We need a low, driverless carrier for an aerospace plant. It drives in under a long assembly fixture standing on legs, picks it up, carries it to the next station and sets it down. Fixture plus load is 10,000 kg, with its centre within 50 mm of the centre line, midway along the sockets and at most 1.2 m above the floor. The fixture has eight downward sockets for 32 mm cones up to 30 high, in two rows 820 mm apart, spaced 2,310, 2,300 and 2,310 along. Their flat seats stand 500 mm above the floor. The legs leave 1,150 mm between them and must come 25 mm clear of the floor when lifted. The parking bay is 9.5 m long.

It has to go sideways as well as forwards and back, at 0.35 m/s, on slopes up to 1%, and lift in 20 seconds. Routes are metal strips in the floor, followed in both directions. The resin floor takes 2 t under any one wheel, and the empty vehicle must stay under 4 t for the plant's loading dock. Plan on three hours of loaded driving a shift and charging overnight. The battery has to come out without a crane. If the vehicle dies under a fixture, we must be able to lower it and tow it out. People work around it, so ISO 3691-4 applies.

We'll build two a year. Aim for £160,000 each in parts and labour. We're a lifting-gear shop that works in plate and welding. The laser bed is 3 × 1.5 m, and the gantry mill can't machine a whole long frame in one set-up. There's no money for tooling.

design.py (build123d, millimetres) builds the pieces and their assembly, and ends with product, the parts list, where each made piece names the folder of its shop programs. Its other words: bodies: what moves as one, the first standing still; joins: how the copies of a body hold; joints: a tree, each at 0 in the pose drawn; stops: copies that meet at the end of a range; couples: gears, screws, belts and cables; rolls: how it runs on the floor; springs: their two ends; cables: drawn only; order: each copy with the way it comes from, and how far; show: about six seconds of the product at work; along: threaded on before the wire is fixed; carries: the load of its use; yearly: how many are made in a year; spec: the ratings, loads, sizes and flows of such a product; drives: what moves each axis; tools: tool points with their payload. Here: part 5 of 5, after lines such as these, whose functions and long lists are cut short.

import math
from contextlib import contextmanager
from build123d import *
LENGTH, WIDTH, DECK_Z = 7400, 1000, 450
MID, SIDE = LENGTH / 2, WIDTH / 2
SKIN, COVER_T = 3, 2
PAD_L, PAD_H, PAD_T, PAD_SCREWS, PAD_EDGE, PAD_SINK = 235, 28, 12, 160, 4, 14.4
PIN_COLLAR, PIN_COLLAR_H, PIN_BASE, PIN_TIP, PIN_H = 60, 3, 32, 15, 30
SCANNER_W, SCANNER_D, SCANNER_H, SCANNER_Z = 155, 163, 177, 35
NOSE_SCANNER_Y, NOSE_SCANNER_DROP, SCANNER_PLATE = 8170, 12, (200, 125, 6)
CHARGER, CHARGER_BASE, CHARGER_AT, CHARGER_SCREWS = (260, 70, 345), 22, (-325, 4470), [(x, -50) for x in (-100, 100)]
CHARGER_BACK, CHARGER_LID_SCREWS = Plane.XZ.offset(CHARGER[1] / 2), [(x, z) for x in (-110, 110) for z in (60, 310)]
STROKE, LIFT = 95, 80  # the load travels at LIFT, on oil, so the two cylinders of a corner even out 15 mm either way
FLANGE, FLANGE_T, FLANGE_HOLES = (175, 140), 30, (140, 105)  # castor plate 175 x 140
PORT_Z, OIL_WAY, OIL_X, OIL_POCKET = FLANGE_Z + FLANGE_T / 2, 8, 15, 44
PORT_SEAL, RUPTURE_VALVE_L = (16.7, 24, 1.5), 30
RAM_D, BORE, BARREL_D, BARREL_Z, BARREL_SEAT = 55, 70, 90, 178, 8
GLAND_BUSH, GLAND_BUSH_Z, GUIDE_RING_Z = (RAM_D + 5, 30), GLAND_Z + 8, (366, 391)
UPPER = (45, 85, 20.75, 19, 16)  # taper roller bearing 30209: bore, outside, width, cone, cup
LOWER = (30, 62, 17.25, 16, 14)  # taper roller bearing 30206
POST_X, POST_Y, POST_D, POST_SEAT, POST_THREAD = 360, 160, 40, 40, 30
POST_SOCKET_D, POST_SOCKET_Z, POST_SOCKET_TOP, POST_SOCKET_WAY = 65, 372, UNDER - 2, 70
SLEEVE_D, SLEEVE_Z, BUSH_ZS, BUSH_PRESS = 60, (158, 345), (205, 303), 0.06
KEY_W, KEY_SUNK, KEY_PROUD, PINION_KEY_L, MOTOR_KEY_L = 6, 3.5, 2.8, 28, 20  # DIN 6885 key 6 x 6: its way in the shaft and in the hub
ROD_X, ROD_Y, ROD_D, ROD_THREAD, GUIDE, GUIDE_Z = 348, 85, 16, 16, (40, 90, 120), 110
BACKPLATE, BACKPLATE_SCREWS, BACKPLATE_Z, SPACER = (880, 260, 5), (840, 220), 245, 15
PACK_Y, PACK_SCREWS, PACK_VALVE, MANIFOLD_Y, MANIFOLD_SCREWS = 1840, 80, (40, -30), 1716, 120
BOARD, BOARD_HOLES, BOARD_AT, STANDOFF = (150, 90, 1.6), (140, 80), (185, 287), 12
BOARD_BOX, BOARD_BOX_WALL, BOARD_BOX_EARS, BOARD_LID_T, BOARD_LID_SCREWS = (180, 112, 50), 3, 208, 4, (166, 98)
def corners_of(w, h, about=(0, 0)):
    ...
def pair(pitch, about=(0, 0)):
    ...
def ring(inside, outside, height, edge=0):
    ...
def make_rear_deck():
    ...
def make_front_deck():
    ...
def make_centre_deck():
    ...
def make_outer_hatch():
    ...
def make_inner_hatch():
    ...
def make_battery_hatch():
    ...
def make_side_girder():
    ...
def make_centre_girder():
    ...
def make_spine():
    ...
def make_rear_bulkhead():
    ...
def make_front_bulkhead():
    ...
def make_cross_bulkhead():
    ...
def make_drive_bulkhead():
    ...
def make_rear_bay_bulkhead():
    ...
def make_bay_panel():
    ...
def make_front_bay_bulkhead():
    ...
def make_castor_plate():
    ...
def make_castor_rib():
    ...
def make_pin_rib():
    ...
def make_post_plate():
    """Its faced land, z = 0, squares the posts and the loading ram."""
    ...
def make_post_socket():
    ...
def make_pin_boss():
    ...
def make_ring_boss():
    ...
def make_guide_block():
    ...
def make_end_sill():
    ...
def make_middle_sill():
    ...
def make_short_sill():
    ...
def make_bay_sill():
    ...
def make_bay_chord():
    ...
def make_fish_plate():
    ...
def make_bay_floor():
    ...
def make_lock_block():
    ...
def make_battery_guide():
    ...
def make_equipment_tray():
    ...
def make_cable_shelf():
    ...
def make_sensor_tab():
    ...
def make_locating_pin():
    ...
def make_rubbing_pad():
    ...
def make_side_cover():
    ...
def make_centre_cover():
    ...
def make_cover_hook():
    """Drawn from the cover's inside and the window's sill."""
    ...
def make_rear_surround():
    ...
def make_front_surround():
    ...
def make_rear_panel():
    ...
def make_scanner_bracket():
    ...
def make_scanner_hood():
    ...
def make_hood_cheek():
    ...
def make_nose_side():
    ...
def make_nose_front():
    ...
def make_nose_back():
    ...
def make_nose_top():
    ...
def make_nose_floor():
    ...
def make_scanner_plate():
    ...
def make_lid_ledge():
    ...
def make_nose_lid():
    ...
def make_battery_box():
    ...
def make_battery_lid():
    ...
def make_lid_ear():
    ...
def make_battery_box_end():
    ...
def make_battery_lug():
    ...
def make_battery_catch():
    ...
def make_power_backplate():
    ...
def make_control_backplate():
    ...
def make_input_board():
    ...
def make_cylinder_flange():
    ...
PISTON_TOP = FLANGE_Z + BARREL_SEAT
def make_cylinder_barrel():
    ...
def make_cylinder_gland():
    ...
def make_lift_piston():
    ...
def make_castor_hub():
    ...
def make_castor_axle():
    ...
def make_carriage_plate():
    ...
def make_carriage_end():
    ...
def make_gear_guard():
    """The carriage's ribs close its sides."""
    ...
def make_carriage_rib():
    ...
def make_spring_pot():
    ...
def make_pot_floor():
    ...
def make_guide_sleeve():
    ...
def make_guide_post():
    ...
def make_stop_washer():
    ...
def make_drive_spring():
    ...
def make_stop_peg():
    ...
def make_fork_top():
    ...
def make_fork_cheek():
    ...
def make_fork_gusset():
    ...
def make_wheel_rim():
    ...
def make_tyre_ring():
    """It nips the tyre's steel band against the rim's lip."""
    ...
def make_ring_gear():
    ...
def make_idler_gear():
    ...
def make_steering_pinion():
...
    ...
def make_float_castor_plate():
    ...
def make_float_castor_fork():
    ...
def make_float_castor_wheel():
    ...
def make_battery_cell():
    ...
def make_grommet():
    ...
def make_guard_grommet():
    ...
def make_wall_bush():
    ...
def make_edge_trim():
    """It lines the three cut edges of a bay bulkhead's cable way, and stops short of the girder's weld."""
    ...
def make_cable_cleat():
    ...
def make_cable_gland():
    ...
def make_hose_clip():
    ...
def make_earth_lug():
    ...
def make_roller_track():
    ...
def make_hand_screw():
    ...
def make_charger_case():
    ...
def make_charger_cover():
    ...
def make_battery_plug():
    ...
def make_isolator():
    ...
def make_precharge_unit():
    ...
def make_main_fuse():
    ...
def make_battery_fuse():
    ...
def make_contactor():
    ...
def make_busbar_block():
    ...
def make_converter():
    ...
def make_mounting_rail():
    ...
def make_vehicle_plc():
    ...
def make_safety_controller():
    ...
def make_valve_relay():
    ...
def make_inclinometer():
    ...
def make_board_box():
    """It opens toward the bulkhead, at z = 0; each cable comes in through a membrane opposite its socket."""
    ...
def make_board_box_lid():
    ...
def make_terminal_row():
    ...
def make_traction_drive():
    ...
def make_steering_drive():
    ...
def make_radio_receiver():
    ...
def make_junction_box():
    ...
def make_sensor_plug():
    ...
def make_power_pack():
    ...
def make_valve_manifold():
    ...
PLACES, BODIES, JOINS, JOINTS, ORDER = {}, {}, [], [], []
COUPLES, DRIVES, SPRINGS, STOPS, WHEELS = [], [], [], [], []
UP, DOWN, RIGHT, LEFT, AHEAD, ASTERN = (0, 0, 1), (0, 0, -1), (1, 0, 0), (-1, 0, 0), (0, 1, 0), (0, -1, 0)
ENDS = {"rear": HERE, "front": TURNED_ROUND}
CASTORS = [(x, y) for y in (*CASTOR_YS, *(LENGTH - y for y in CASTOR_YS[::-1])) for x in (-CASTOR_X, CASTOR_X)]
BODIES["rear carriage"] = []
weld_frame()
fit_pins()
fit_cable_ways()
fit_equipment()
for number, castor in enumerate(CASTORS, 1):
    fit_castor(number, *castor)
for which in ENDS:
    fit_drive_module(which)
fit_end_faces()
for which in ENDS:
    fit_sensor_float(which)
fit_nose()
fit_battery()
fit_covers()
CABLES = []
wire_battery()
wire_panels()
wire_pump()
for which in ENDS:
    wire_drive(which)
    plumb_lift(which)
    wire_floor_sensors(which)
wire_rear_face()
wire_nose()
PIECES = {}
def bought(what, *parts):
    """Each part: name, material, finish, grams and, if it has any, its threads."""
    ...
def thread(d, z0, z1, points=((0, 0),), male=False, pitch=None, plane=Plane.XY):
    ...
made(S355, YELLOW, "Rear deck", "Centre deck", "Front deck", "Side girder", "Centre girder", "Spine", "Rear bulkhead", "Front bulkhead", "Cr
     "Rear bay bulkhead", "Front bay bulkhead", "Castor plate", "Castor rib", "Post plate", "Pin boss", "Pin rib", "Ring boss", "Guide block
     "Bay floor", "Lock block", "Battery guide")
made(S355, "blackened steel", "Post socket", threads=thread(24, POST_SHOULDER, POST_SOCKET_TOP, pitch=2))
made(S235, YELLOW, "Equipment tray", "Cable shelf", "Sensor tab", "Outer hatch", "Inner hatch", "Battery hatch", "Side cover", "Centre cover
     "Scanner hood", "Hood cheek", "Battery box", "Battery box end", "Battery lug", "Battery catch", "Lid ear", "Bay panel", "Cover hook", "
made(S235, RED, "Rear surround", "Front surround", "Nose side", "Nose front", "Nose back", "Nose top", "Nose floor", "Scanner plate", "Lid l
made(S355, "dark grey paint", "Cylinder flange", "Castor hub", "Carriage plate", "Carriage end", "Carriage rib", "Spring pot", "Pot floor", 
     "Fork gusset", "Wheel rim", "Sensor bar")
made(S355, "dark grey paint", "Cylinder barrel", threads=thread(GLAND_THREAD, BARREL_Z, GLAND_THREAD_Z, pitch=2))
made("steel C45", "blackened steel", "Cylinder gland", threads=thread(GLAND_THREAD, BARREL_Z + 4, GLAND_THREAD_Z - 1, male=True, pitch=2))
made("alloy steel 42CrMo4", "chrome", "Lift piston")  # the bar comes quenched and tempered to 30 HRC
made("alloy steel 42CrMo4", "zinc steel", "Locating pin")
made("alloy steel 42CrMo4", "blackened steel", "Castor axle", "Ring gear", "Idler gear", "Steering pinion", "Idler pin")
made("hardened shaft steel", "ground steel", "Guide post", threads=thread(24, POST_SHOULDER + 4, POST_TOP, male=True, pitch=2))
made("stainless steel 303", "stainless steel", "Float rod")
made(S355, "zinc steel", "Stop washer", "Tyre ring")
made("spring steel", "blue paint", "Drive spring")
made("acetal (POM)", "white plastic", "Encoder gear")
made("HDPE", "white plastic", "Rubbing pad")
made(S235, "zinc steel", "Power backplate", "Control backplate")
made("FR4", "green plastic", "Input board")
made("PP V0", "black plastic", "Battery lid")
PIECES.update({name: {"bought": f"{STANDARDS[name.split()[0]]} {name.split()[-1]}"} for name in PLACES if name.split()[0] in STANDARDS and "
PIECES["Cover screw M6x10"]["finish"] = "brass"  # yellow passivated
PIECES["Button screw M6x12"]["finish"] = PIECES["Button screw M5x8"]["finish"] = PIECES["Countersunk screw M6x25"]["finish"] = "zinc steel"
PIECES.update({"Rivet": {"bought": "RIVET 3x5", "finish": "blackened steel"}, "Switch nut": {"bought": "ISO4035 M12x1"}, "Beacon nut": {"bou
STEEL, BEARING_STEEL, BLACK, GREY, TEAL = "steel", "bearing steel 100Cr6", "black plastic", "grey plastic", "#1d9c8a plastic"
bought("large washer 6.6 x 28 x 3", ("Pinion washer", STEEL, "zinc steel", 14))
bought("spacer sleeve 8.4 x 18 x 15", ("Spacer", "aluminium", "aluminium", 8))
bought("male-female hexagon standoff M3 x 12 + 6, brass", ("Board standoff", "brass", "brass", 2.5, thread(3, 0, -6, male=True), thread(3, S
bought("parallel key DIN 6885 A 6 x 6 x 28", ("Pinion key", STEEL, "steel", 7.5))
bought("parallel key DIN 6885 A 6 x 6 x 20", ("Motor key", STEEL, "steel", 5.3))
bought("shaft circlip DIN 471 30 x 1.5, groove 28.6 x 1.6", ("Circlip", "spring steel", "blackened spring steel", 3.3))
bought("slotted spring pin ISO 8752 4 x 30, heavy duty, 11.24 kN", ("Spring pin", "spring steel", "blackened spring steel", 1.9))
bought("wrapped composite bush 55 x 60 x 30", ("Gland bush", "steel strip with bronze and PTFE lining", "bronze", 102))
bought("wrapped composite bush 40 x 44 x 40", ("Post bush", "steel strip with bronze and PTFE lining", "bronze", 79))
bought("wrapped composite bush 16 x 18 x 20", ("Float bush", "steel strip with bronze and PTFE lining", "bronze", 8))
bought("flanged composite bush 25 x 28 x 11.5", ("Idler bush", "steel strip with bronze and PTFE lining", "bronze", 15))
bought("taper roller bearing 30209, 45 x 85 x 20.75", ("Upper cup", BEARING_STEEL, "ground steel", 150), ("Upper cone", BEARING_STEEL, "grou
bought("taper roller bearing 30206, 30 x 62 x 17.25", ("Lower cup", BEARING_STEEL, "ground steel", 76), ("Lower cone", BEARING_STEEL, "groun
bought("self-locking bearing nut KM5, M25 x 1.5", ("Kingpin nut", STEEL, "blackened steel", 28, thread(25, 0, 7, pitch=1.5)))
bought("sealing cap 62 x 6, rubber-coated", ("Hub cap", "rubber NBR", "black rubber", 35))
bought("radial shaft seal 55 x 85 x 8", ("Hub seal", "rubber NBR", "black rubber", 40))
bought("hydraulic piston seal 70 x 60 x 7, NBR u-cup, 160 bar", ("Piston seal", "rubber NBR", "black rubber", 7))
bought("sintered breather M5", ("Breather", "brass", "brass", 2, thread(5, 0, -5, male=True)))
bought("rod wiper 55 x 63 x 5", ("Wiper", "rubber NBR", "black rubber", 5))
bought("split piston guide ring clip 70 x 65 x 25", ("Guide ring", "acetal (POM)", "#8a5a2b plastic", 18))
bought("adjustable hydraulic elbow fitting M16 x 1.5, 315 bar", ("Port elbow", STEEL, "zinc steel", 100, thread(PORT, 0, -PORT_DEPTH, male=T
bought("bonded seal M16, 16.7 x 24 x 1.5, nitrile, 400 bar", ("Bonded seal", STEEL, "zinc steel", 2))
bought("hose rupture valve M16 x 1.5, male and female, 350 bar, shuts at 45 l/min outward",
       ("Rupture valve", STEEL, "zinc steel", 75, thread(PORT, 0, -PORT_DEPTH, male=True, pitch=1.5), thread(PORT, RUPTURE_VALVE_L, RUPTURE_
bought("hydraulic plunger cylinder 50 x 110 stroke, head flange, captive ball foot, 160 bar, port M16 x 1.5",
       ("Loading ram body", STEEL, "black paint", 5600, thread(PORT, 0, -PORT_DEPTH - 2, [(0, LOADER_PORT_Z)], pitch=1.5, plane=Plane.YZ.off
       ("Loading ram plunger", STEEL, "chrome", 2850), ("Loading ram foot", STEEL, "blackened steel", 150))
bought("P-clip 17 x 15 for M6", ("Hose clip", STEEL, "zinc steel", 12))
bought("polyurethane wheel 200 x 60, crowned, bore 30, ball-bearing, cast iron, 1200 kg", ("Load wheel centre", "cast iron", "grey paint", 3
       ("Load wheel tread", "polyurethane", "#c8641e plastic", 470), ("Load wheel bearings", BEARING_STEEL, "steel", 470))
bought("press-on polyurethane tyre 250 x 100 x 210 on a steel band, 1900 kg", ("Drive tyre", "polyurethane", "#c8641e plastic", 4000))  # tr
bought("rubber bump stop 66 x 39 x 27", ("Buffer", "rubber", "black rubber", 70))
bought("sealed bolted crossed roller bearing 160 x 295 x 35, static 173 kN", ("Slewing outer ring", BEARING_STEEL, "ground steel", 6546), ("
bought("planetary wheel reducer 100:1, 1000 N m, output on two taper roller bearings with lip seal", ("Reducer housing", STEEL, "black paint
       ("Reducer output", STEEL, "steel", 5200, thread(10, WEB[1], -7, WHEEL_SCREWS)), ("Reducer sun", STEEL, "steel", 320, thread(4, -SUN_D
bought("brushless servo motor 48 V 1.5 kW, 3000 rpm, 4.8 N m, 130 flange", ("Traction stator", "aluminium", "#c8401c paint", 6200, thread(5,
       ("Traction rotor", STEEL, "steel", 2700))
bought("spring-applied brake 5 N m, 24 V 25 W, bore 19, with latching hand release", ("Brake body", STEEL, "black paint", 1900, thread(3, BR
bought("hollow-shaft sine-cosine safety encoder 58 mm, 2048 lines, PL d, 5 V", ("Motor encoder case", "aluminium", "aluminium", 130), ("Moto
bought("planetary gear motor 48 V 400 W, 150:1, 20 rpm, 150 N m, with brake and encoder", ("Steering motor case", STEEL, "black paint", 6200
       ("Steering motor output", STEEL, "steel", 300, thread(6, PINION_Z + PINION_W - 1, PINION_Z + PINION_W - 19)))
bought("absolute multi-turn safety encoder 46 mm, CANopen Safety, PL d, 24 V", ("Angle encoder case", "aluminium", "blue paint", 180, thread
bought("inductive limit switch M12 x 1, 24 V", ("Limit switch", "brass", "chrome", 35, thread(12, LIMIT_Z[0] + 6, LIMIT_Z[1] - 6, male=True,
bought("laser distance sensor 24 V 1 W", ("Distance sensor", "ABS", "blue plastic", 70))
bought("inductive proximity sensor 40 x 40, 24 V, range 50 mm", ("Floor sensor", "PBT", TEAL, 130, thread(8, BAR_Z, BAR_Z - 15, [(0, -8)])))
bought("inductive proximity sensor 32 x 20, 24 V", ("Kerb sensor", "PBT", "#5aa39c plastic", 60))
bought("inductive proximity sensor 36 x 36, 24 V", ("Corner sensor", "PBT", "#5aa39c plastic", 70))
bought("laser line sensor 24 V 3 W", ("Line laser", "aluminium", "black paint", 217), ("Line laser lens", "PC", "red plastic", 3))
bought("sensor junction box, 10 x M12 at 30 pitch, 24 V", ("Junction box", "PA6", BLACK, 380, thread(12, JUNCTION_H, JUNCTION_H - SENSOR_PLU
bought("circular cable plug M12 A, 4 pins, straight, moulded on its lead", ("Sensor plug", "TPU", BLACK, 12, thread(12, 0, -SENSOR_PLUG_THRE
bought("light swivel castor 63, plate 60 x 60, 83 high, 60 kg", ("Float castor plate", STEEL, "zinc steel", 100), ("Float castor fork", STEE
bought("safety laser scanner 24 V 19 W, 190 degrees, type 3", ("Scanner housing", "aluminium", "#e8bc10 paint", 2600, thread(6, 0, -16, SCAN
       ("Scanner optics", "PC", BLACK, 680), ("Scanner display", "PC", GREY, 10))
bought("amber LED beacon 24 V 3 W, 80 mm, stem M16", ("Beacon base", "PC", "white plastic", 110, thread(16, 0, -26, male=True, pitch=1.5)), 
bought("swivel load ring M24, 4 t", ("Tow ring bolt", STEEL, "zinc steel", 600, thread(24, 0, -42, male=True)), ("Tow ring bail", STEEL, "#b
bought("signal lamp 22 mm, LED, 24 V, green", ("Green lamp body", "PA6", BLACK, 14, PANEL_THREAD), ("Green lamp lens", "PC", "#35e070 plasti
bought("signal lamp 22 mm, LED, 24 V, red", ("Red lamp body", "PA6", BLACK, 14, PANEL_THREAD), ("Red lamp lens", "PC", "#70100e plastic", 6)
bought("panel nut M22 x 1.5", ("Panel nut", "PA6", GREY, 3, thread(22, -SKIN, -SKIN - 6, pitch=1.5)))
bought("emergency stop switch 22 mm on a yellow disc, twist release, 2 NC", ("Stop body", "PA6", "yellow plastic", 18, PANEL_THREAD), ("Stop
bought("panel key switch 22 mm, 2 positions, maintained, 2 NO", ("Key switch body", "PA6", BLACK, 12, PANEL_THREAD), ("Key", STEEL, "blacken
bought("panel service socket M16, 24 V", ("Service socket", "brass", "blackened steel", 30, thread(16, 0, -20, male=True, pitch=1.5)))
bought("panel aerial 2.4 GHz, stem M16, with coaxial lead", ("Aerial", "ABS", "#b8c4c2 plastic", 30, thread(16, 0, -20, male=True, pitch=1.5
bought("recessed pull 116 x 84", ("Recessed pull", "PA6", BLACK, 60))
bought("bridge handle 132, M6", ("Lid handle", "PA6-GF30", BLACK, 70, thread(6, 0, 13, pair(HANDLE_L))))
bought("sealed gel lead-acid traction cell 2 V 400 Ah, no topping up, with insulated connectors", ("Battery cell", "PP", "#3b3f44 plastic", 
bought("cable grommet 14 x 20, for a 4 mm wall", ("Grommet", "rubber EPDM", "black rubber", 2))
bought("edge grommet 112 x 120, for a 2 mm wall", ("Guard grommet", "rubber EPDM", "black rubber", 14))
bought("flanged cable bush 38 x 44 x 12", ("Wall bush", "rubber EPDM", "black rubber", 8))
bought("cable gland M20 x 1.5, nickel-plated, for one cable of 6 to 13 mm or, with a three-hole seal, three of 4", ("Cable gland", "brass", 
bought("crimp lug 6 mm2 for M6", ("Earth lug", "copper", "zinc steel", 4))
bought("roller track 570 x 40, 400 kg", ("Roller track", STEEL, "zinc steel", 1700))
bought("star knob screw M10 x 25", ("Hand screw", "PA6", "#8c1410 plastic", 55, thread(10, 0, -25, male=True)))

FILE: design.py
bought("isolated battery charger 48 V 50 A with mains inlet, mains-present contact, earth stud and fuses on both sides", ("Charger case", "aluminium", "#d8d6d0 paint", 6500), ("Charger cover", "aluminium", "#17418f paint", 900, thread(4, -CHARGER_BASE, -CHARGER_BASE - 12, CHARGER_LID_SCREWS, plane=CHARGER_BACK)))
bought("battery connector pair 48 V 320 A", ("Battery plug", "PA6", "#141c30 plastic", 600))
bought("through-panel battery isolator switch 48 V 250 A, lockable, with a 63 A stud fuse", ("Isolator", "PA6", "red plastic", 450))
bought("precharge unit 48 V: relay, coil 24 V, with a 10 ohm 50 W resistor", ("Precharge unit", "PA6", GREY, 250))
bought("battery fuse 250 A 80 V DC, breaks 20 kA, in a covered holder", ("Battery fuse", "PA6", BLACK, 380))
bought("edge protection strip with steel clip core, for 12 mm plate, 720 long", ("Edge trim", "rubber EPDM", "black rubber", 70))
bought("three-way cable cleat for 14, 14 and 9 mm", ("Cable cleat", "PA6", BLACK, 150))
bought("fuse 200 A 80 V in holder", ("Main fuse", "PA6", GREY, 250))
bought("contactor 48 V 200 A, coil 24 V, mirror contact", ("Contactor", "PA6", BLACK, 650))
bought("two-pole busbar block 250 A with branch fuses", ("Busbar block", "PA6", GREY, 500))
bought("DC-DC converter 48 V to 24 V, 480 W, with remote on-off and a 16 A fuse in its supply lead", ("Converter", "aluminium", "aluminium", 900))
bought("mounting rail EN 60715, 35 x 7.5 x 700", ("Mounting rail", STEEL, "zinc steel", 240))
bought("vehicle PLC 24 V 12 W with CANopen and RS-485, rail clip", ("Vehicle PLC", "PC", "#4c5560 plastic", 600))
bought("safety controller 24 V 10 W, PL d, with CANopen Safety, rail clip", ("Safety controller", "PC", "yellow plastic", 700))
bought("safety relay 24 V, two force-guided contacts of 16 A with feedback, rail clip", ("Valve relay", "PC", "yellow plastic", 300))
bought("two-axis inclinometer, CANopen, 24 V", ("Inclinometer", "PBT", BLACK, 70))
bought("sealed enclosure 180 x 112 x 54, IP65, with gasket and membrane cable entries", ("Board box", "aluminium", "grey paint", 420, thread(4, 0, 12, corners_of(*BOARD_LID_SCREWS))),
       ("Board box lid", "aluminium", "grey paint", 220, thread(3, 0, -7, corners_of(*BOARD_HOLES))))
bought("fused terminal blocks 24 V, 18 ways, rail clip", ("Terminal row", "PA6", GREY, 300))
bought("servo drive 48 V, 50 A, 120 A peak, with brake output, safe torque off and safely limited speed", ("Traction drive", "aluminium", "black paint", 2200))
bought("servo drive 48 V, 15 A, 30 A peak, with brake output and safe torque off", ("Steering drive", "aluminium", "black paint", 1000))
bought("safety radio receiver 24 V 4 W, CANopen Safety, PL d, for a hand transmitter with enabling switch and stop", ("Radio receiver", "ABS", GREY, 700))
bought("hydraulic power pack 48 V 2 kW, 12 l/min, 5.5 l tank, with check valve, 60 bar relief valve and 24 V lowering valve with hand override", ("Power pack", "aluminium", "#24508c paint", 21000, thread(10, 0, 22, pair(PACK_SCREWS))))
bought("valve manifold 24 V, 210 bar, CANopen: two circuits of three outlets M16 x 1.5 at 40 pitch, each with a proportional valve that meters 3 l/min both ways, a load-holding valve with hand override and a pressure sensor",
       ("Valve manifold", "aluminium", "aluminium", 3600, thread(8, 0, 18, pair(MANIFOLD_SCREWS))))


def copies(name, piece):
    return [at * piece for at in PLACES[name]]


if __name__ == "__main__":
    assembly = Compound(children=[
        *copies("Centre deck", make_centre_deck()),  # Centre deck
        *copies("Rear deck", make_rear_deck()),  # Rear deck
        *copies("Front deck", make_front_deck()),  # Front deck
        *copies("Side girder", make_side_girder()),  # Side girder
        *copies("Pin boss", make_pin_boss()),  # Pin boss
        *copies("Post plate", make_post_plate()),  # Post plate
        *copies("Pin rib", make_pin_rib()),  # Pin rib
        *copies("Sensor tab", make_sensor_tab()),  # Sensor tab
        *copies("Castor plate", make_castor_plate()),  # Castor plate
        *copies("Castor rib", make_castor_rib()),  # Castor rib
        *copies("Cross bulkhead", make_cross_bulkhead()),  # Cross bulkhead
        *copies("Drive bulkhead", make_drive_bulkhead()),  # Drive bulkhead
        *copies("Cable shelf", make_cable_shelf()),  # Cable shelf
        *copies("Rear bay bulkhead", make_rear_bay_bulkhead()),  # Rear bay bulkhead
        *copies("Rear bulkhead", make_rear_bulkhead()),  # Rear bulkhead
        *copies("Guide block", make_guide_block()),  # Guide block
        *copies("Ring boss", make_ring_boss()),  # Ring boss
        *copies("Equipment tray", make_equipment_tray()),  # Equipment tray
        *copies("Front bay bulkhead", make_front_bay_bulkhead()),  # Front bay bulkhead
        *copies("Front bulkhead", make_front_bulkhead()),  # Front bulkhead
        *copies("Spine", make_spine()),  # Spine
        *copies("Centre girder", make_centre_girder()),  # Centre girder
        *copies("Bay chord", make_bay_chord()),  # Bay chord
        *copies("Fish plate", make_fish_plate()),  # Fish plate
        *copies("End sill", make_end_sill()),  # End sill
        *copies("Middle sill", make_middle_sill()),  # Middle sill
        *copies("Short sill", make_short_sill()),  # Short sill
        *copies("Bay sill", make_bay_sill()),  # Bay sill
        *copies("Bay floor", make_bay_floor()),  # Bay floor
        *copies("Battery guide", make_battery_guide()),  # Battery guide
        *copies("Lock block", make_lock_block()),  # Lock block
        *copies("Locating pin", make_locating_pin()),  # Locating pin
        *copies("Cap screw M16x40", make_cap_screw(16, 40)),  # Cap screw M16x40
        *copies("Wall bush", make_wall_bush()),  # Wall bush
        *copies("Edge trim", make_edge_trim()),  # Edge trim
        *copies("Cable cleat", make_cable_cleat()),  # Cable cleat
        *copies("Cable gland", make_cable_gland()),  # Cable gland
        *copies("Hose clip", make_hose_clip()),  # Hose clip
        *copies("Power pack", make_power_pack()),  # Power pack
        *copies("Cap screw M10x20", make_cap_screw(10, 20)),  # Cap screw M10x20
        *copies("Valve manifold", make_valve_manifold()),  # Valve manifold
        *copies("Cap screw M8x20", make_cap_screw(8, 20)),  # Cap screw M8x20
        *copies("Steering drive", make_steering_drive()),  # Steering drive
        *copies("Cap screw M6x16", make_cap_screw(6, 16)),  # Cap screw M6x16
        *copies("Traction drive", make_traction_drive()),  # Traction drive
        *copies("Board box", make_board_box()),  # Board box
        *copies("Board box lid", make_board_box_lid()),  # Board box lid
        *copies("Cap screw M4x12", make_cap_screw(4, 12)),  # Cap screw M4x12
        *copies("Board standoff", make_board_standoff()),  # Board standoff
        *copies("Input board", make_input_board()),  # Input board
        *copies("Cap screw M3x6", make_cap_screw(3, 6)),  # Cap screw M3x6
        *copies("Distance sensor", make_distance_sensor()),  # Distance sensor
        *copies("Cap screw M4x25", make_cap_screw(4, 25)),  # Cap screw M4x25
        *copies("Spacer", ring(8.4, 18, SPACER)),  # Spacer
        *copies("Power backplate", make_power_backplate()),  # Power backplate
        *copies("Precharge unit", make_precharge_unit()),  # Precharge unit
        *copies("Isolator", make_isolator()),  # Isolator
        *copies("Main fuse", make_main_fuse()),  # Main fuse
        *copies("Contactor", make_contactor()),  # Contactor
        *copies("Busbar block", make_busbar_block()),  # Busbar block
        *copies("Converter", make_converter()),  # Converter
        *copies("Cap screw M5x10", make_cap_screw(5, 10)),  # Cap screw M5x10
        *copies("Cap screw M8x30", make_cap_screw(8, 30)),  # Cap screw M8x30
        *copies("Control backplate", make_control_backplate()),  # Control backplate
        *copies("Mounting rail", make_mounting_rail()),  # Mounting rail
        *copies("Terminal row", make_terminal_row()),  # Terminal row
        *copies("Safety controller", make_safety_controller()),  # Safety controller
        *copies("Valve relay", make_valve_relay()),  # Valve relay
        *copies("Inclinometer", make_inclinometer()),  # Inclinometer
        *copies("Vehicle PLC", make_vehicle_plc()),  # Vehicle PLC
        *copies("Cylinder flange", make_cylinder_flange()),  # Cylinder flange
        *copies("Cylinder barrel", make_cylinder_barrel()),  # Cylinder barrel
        *copies("Lift piston", make_lift_piston()),  # Lift piston
        *copies("Piston seal", make_piston_seal()),  # Piston seal
        *copies("Guide ring", make_guide_ring()),  # Guide ring
        *copies("Cylinder gland", make_cylinder_gland()),  # Cylinder gland
        *copies("Gland bush", ring(RAM_D, GLAND_BUSH[0] + BUSH_PRESS, GLAND_BUSH[1], 0.4)),  # Gland bush
        *copies("Wiper", make_wiper()),  # Wiper
        *copies("Breather", make_breather()),  # Breather
        *copies("Bonded seal", ring(*PORT_SEAL)),  # Bonded seal
        *copies("Rupture valve", make_rupture_valve()),  # Rupture valve
        *copies("Port elbow", make_port_elbow()),  # Port elbow
        *copies("Cap screw M12x40", make_cap_screw(12, 40)),  # Cap screw M12x40
        *copies("Castor hub", make_castor_hub()),  # Castor hub
        *copies("Castor axle", make_castor_axle()),  # Castor axle
        *copies("Upper cup", make_cup(UPPER)),  # Upper cup
        *copies("Upper cone", make_cone(UPPER)),  # Upper cone
        *copies("Lower cup", make_cup(LOWER)),  # Lower cup
        *copies("Lower cone", make_cone(LOWER)),  # Lower cone
        *copies("Hub seal", make_hub_seal()),  # Hub seal
        *copies("Load wheel tread", make_load_wheel_tread()),  # Load wheel tread
        *copies("Load wheel centre", make_load_wheel_centre()),  # Load wheel centre
        *copies("Load wheel bearings", make_load_wheel_bearings()),  # Load wheel bearings
        *copies("Circlip", make_external_circlip_ring()),  # Circlip
        *copies("Kingpin nut", make_kingpin_nut()),  # Kingpin nut
        *copies("Hub cap", make_hub_cap()),  # Hub cap
        *copies("Post socket", make_post_socket()),  # Post socket
        *copies("Cap screw M12x30", make_cap_screw(12, 30)),  # Cap screw M12x30
        *copies("Guide post", make_guide_post()),  # Guide post
        *copies("Buffer", ring(POST_D - 1, 66, POST_SOCKET_Z - SLEEVE_Z[1], 3)),  # Buffer
        *copies("Loading ram body", make_loading_ram_body()),  # Loading ram body
        *copies("Loading ram plunger", make_loading_ram_plunger()),  # Loading ram plunger
        *copies("Loading ram foot", make_loading_ram_foot()),  # Loading ram foot
        *copies("Cap screw M12x45", make_cap_screw(12, 45)),  # Cap screw M12x45
        *copies("Drive spring", make_drive_spring()),  # Drive spring
        *copies("Carriage plate", make_carriage_plate()),  # Carriage plate
        *copies("Carriage end", make_carriage_end()),  # Carriage end
        *copies("Spring pot", make_spring_pot()),  # Spring pot
        *copies("Carriage rib", make_carriage_rib()),  # Carriage rib
        *copies("Stop peg", make_stop_peg()),  # Stop peg
        *copies("Pot floor", make_pot_floor()),  # Pot floor
        *copies("Guide sleeve", make_guide_sleeve()),  # Guide sleeve
        *copies("Post bush", ring(POST_D, POST_D + 4 + BUSH_PRESS, 40, 0.4)),  # Post bush
        *copies("Slewing outer ring", make_slewing_outer_ring()),  # Slewing outer ring
        *copies("Slewing inner ring", make_slewing_inner_ring()),  # Slewing inner ring
        *copies("Cap screw M10x45", make_cap_screw(10, 45)),  # Cap screw M10x45
        *copies("Fork top", make_fork_top()),  # Fork top
        *copies("Fork cheek", make_fork_cheek()),  # Fork cheek
        *copies("Fork gusset", make_fork_gusset()),  # Fork gusset
        *copies("Reducer housing", make_reducer_housing()),  # Reducer housing
        *copies("Reducer output", make_reducer_output()),  # Reducer output
        *copies("Reducer sun", make_reducer_sun()),  # Reducer sun
        *copies("Cap screw M10x30", make_cap_screw(10, 30)),  # Cap screw M10x30
        *copies("Wheel rim", make_wheel_rim()),  # Wheel rim
        *copies("Drive tyre", make_drive_tyre()),  # Drive tyre
        *copies("Tyre ring", make_tyre_ring()),  # Tyre ring
        *copies("Traction stator", make_traction_stator()),  # Traction stator
        *copies("Traction rotor", make_traction_rotor()),  # Traction rotor
        *copies("Motor key", make_parallel_key(MOTOR_KEY_L)),  # Motor key
        *copies("Set screw M4x8", make_set_screw(4, 8)),  # Set screw M4x8
        *copies("Cap screw M8x25", make_cap_screw(8, 25)),  # Cap screw M8x25
        *copies("Brake body", make_brake_body()),  # Brake body
        *copies("Brake disc", make_brake_disc()),  # Brake disc
        *copies("Cap screw M5x55", make_cap_screw(5, 55)),  # Cap screw M5x55
        *copies("Motor encoder case", make_motor_encoder_case()),  # Motor encoder case
        *copies("Motor encoder disc", make_motor_encoder_disc()),  # Motor encoder disc
        *copies("Cap screw M3x10", make_cap_screw(3, 10)),  # Cap screw M3x10
        *copies("Ring gear", make_ring_gear()),  # Ring gear
        *copies("Cap screw M10x110", make_cap_screw(10, 110)),  # Cap screw M10x110
        *copies("Steering motor case", make_steering_motor_case()),  # Steering motor case
        *copies("Steering motor output", make_steering_motor_output()),  # Steering motor output
        *copies("Cap screw M6x35", make_cap_screw(6, 35)),  # Cap screw M6x35
        *copies("Pinion key", make_parallel_key(PINION_KEY_L)),  # Pinion key
        *copies("Steering pinion", make_steering_pinion()),  # Steering pinion
        *copies("Pinion washer", ring(6.6, 28, 3)),  # Pinion washer
        *copies("Idler gear", make_idler_gear()),  # Idler gear
        *copies("Idler bush", make_flanged_bush()),  # Idler bush
        *copies("Idler pin", make_idler_pin()),  # Idler pin
        *copies("Cap screw M12x60", make_cap_screw(12, 60)),  # Cap screw M12x60
        *copies("Angle encoder case", make_angle_encoder_case()),  # Angle encoder case
        *copies("Angle encoder shaft", make_angle_encoder_shaft()),  # Angle encoder shaft
        *copies("Cap screw M4x30", make_cap_screw(4, 30)),  # Cap screw M4x30
        *copies("Encoder gear", make_encoder_gear()),  # Encoder gear
        *copies("Gear guard", make_gear_guard()),  # Gear guard
        *copies("Guard grommet", make_guard_grommet()),  # Guard grommet
        *copies("Cap screw M6x12", make_cap_screw(6, 12)),  # Cap screw M6x12
        *copies("Limit switch", make_limit_switch()),  # Limit switch
        *copies("Switch nut", make_thin_nut(12)),  # Switch nut
        *copies("Stop washer", make_stop_washer()),  # Stop washer
        *copies("Hexagon bolt M16x35", make_hexagon_bolt(16, 35)),  # Hexagon bolt M16x35
        *copies("Rear surround", make_rear_surround()),  # Rear surround
        *copies("Button screw M6x12", make_button_screw(6, 12)),  # Button screw M6x12
        *copies("Front surround", make_front_surround()),  # Front surround
        *copies("Rear panel", make_rear_panel()),  # Rear panel
        *copies("Scanner hood", make_scanner_hood()),  # Scanner hood
        *copies("Hood cheek", make_hood_cheek()),  # Hood cheek
        *copies("Scanner bracket", make_scanner_bracket()),  # Scanner bracket
        *copies("Scanner housing", make_scanner_housing()),  # Scanner housing
        *copies("Scanner optics", make_scanner_optics()),  # Scanner optics
        *copies("Scanner display", make_scanner_display()),  # Scanner display
        *copies("Green lamp body", make_lamp_body()),  # Green lamp body
        *copies("Green lamp lens", make_lamp_lens()),  # Green lamp lens
        *copies("Panel nut", make_panel_nut()),  # Panel nut
        *copies("Red lamp body", make_lamp_body()),  # Red lamp body
        *copies("Red lamp lens", make_lamp_lens()),  # Red lamp lens
        *copies("Stop body", make_stop_body()),  # Stop body
        *copies("Stop head", make_stop_head()),  # Stop head
        *copies("Stop contacts", make_contact_block()),  # Stop contacts
        *copies("Key switch body", make_key_switch_body()),  # Key switch body
        *copies("Key", make_key()),  # Key
        *copies("Key contacts", make_contact_block()),  # Key contacts
        *copies("Tow ring bolt", make_tow_ring_bolt()),  # Tow ring bolt
        *copies("Tow ring bail", make_tow_ring_bail()),  # Tow ring bail
        *copies("Beacon base", make_beacon_base()),  # Beacon base
        *copies("Beacon lens", make_beacon_lens()),  # Beacon lens
        *copies("Beacon nut", make_thin_nut(16)),  # Beacon nut
        *copies("Service socket", make_service_socket()),  # Service socket
        *copies("Aerial", make_aerial()),  # Aerial
        *copies("Float bush", ring(ROD_D, ROD_D + 2 + BUSH_PRESS, 20, 0.2)),  # Float bush
        *copies("Float rod", make_float_rod()),  # Float rod
        *copies("Sensor bar", make_sensor_bar()),  # Sensor bar
        *copies("Floor sensor", make_floor_sensor()),  # Floor sensor
        *copies("Junction box", make_junction_box()),  # Junction box
        *copies("Sensor plug", make_sensor_plug()),  # Sensor plug
        *copies("Float castor plate", make_float_castor_plate()),  # Float castor plate
        *copies("Float castor fork", make_float_castor_fork()),  # Float castor fork
        *copies("Float castor wheel", make_float_castor_wheel()),  # Float castor wheel
        *copies("Cap screw M6x10", make_cap_screw(6, 10)),  # Cap screw M6x10
        *copies("Spring pin", make_spring_pin_pin()),  # Spring pin
        *copies("Kerb sensor", make_kerb_sensor()),  # Kerb sensor
        *copies("Cap screw M5x30", make_cap_screw(5, 30)),  # Cap screw M5x30
        *copies("Nose floor", make_nose_floor()),  # Nose floor
        *copies("Nose back", make_nose_back()),  # Nose back
        *copies("Scanner plate", make_scanner_plate()),  # Scanner plate
        *copies("Nose front", make_nose_front()),  # Nose front
        *copies("Nose top", make_nose_top()),  # Nose top
        *copies("Nose side", make_nose_side()),  # Nose side
        *copies("Lid ledge", make_lid_ledge()),  # Lid ledge
        *copies("Line laser", make_line_laser()),  # Line laser
        *copies("Line laser lens", make_line_laser_lens()),  # Line laser lens
        *copies("Corner sensor", make_corner_sensor()),  # Corner sensor
        *copies("Radio receiver", make_radio_receiver()),  # Radio receiver
        *copies("Cap screw M12x20", make_cap_screw(12, 20)),  # Cap screw M12x20
        *copies("Nose lid", make_nose_lid()),  # Nose lid
        *copies("Lid handle", make_lid_handle()),  # Lid handle
        *copies("Button screw M5x8", make_button_screw(5, 8)),  # Button screw M5x8
        *copies("Roller track", make_roller_track()),  # Roller track
        *copies("Button screw M6x10", make_button_screw(6, 10)),  # Button screw M6x10
        *copies("Charger case", make_charger_case()),  # Charger case
        *copies("Charger cover", make_charger_cover()),  # Charger cover
        *copies("Earth lug", make_earth_lug()),  # Earth lug
        *copies("Cap screw M6x8", make_cap_screw(6, 8)),  # Cap screw M6x8
        *copies("Bay panel", make_bay_panel()),  # Bay panel
        *copies("Battery plug", make_battery_plug()),  # Battery plug
        *copies("Battery box", make_battery_box()),  # Battery box
        *copies("Battery box end", make_battery_box_end()),  # Battery box end
        *copies("Battery lug", make_battery_lug()),  # Battery lug
        *copies("Battery catch", make_battery_catch()),  # Battery catch
        *copies("Lid ear", make_lid_ear()),  # Lid ear
        *copies("Battery fuse", make_battery_fuse()),  # Battery fuse
        *copies("Battery lid", make_battery_lid()),  # Battery lid
        *copies("Grommet", make_grommet()),  # Grommet
        *copies("Battery cell", make_battery_cell()),  # Battery cell
        *copies("Cap screw M10x40", make_cap_screw(10, 40)),  # Cap screw M10x40
        *copies("Hand screw", make_hand_screw()),  # Hand screw
        *copies("Rubbing pad", make_rubbing_pad()),  # Rubbing pad
        *copies("Countersunk screw M6x25", make_countersunk_screw(6, 25)),  # Countersunk screw M6x25
        *copies("Side cover", make_side_cover()),  # Side cover
        *copies("Recessed pull", make_recessed_pull()),  # Recessed pull
        *copies("Rivet", make_rivet()),  # Rivet
        *copies("Cover screw M6x10", make_button_screw(6, 10)),  # Cover screw M6x10
        *copies("Centre cover", make_centre_cover()),  # Centre cover
        *copies("Cover hook", make_cover_hook()),  # Cover hook
        *copies("Outer hatch", make_outer_hatch()),  # Outer hatch
        *copies("Inner hatch", make_inner_hatch()),  # Inner hatch
        *copies("Battery hatch", make_battery_hatch()),  # Battery hatch
    ])

LIFTS, SWIVELS = ([f"{kind} {n + 1}" for n in range(len(CASTORS))] for kind in ("lift", "swivel"))


def raised(height):
    return dict.fromkeys(LIFTS + [f"{end} {kind}" for end in ENDS for kind in ("suspension", "float")], height)


def steered(angle):
    return dict.fromkeys(SWIVELS + [f"{end} {kind}" for end in ENDS for kind in ("steering", "float swivel")], angle)

product = {
    "name": "Long heavy-load automated guided vehicle, 10 t",
    "yearly": 2,
    "pieces": PIECES,
    "bodies": BODIES,
    "joins": JOINS,
    "joints": JOINTS,
    "stops": STOPS,
    "couples": COUPLES,
    "springs": SPRINGS,
    "drives": DRIVES,
    "rolls": {"along": AHEAD, "wheels": WHEELS},
    "tools": [{"on": "Centre deck-1", "at": [0, MID, DECK_Z], "payload_kg": 10000}],  # the load stands on the eight pins, its centre within 50 mm of the centre line and 1.2 m of the floor; this is their middle
    "carries": [{"on": [f"Locating pin-{k + 1}" for k in range(len(PLACES["Locating pin"]))], "newtons": 98100}],
    "cables": CABLES,
    "order": ORDER,
    "show": [{"move": {"roll": 600}, "seconds": 1.2}, {"move": raised(LIFT), "seconds": 1.2}, {"move": {"roll": 1400}, "seconds": 1.4},
             {"move": steered(90), "seconds": 1}, {"move": steered(0), "seconds": 0.8}, {"move": raised(0), "seconds": 1}],
    "spec": {"size": [NOSE_SCANNER_Y + 2 * SCANNER_D + COVER_T, WIDTH + PAD_T + 4, DECK_Z + PIN_H], "grams": 3600000,
             "volts": 48, "watts": 6000, "loads": [{"in": "Cylinder barrel-1", "bar": 90}],  # the test pressure
             "flows": [{"of": "oil", "bar": 90, "bore": 7, "in": [x + math.copysign(FLANGE[0] / 2 + PORT_OUT, x), y, PORT_Z - ELBOW_DOWN + 3], "out": [x, y, PISTON_TOP + 1]} for x, y in CASTORS[:2]]},
}
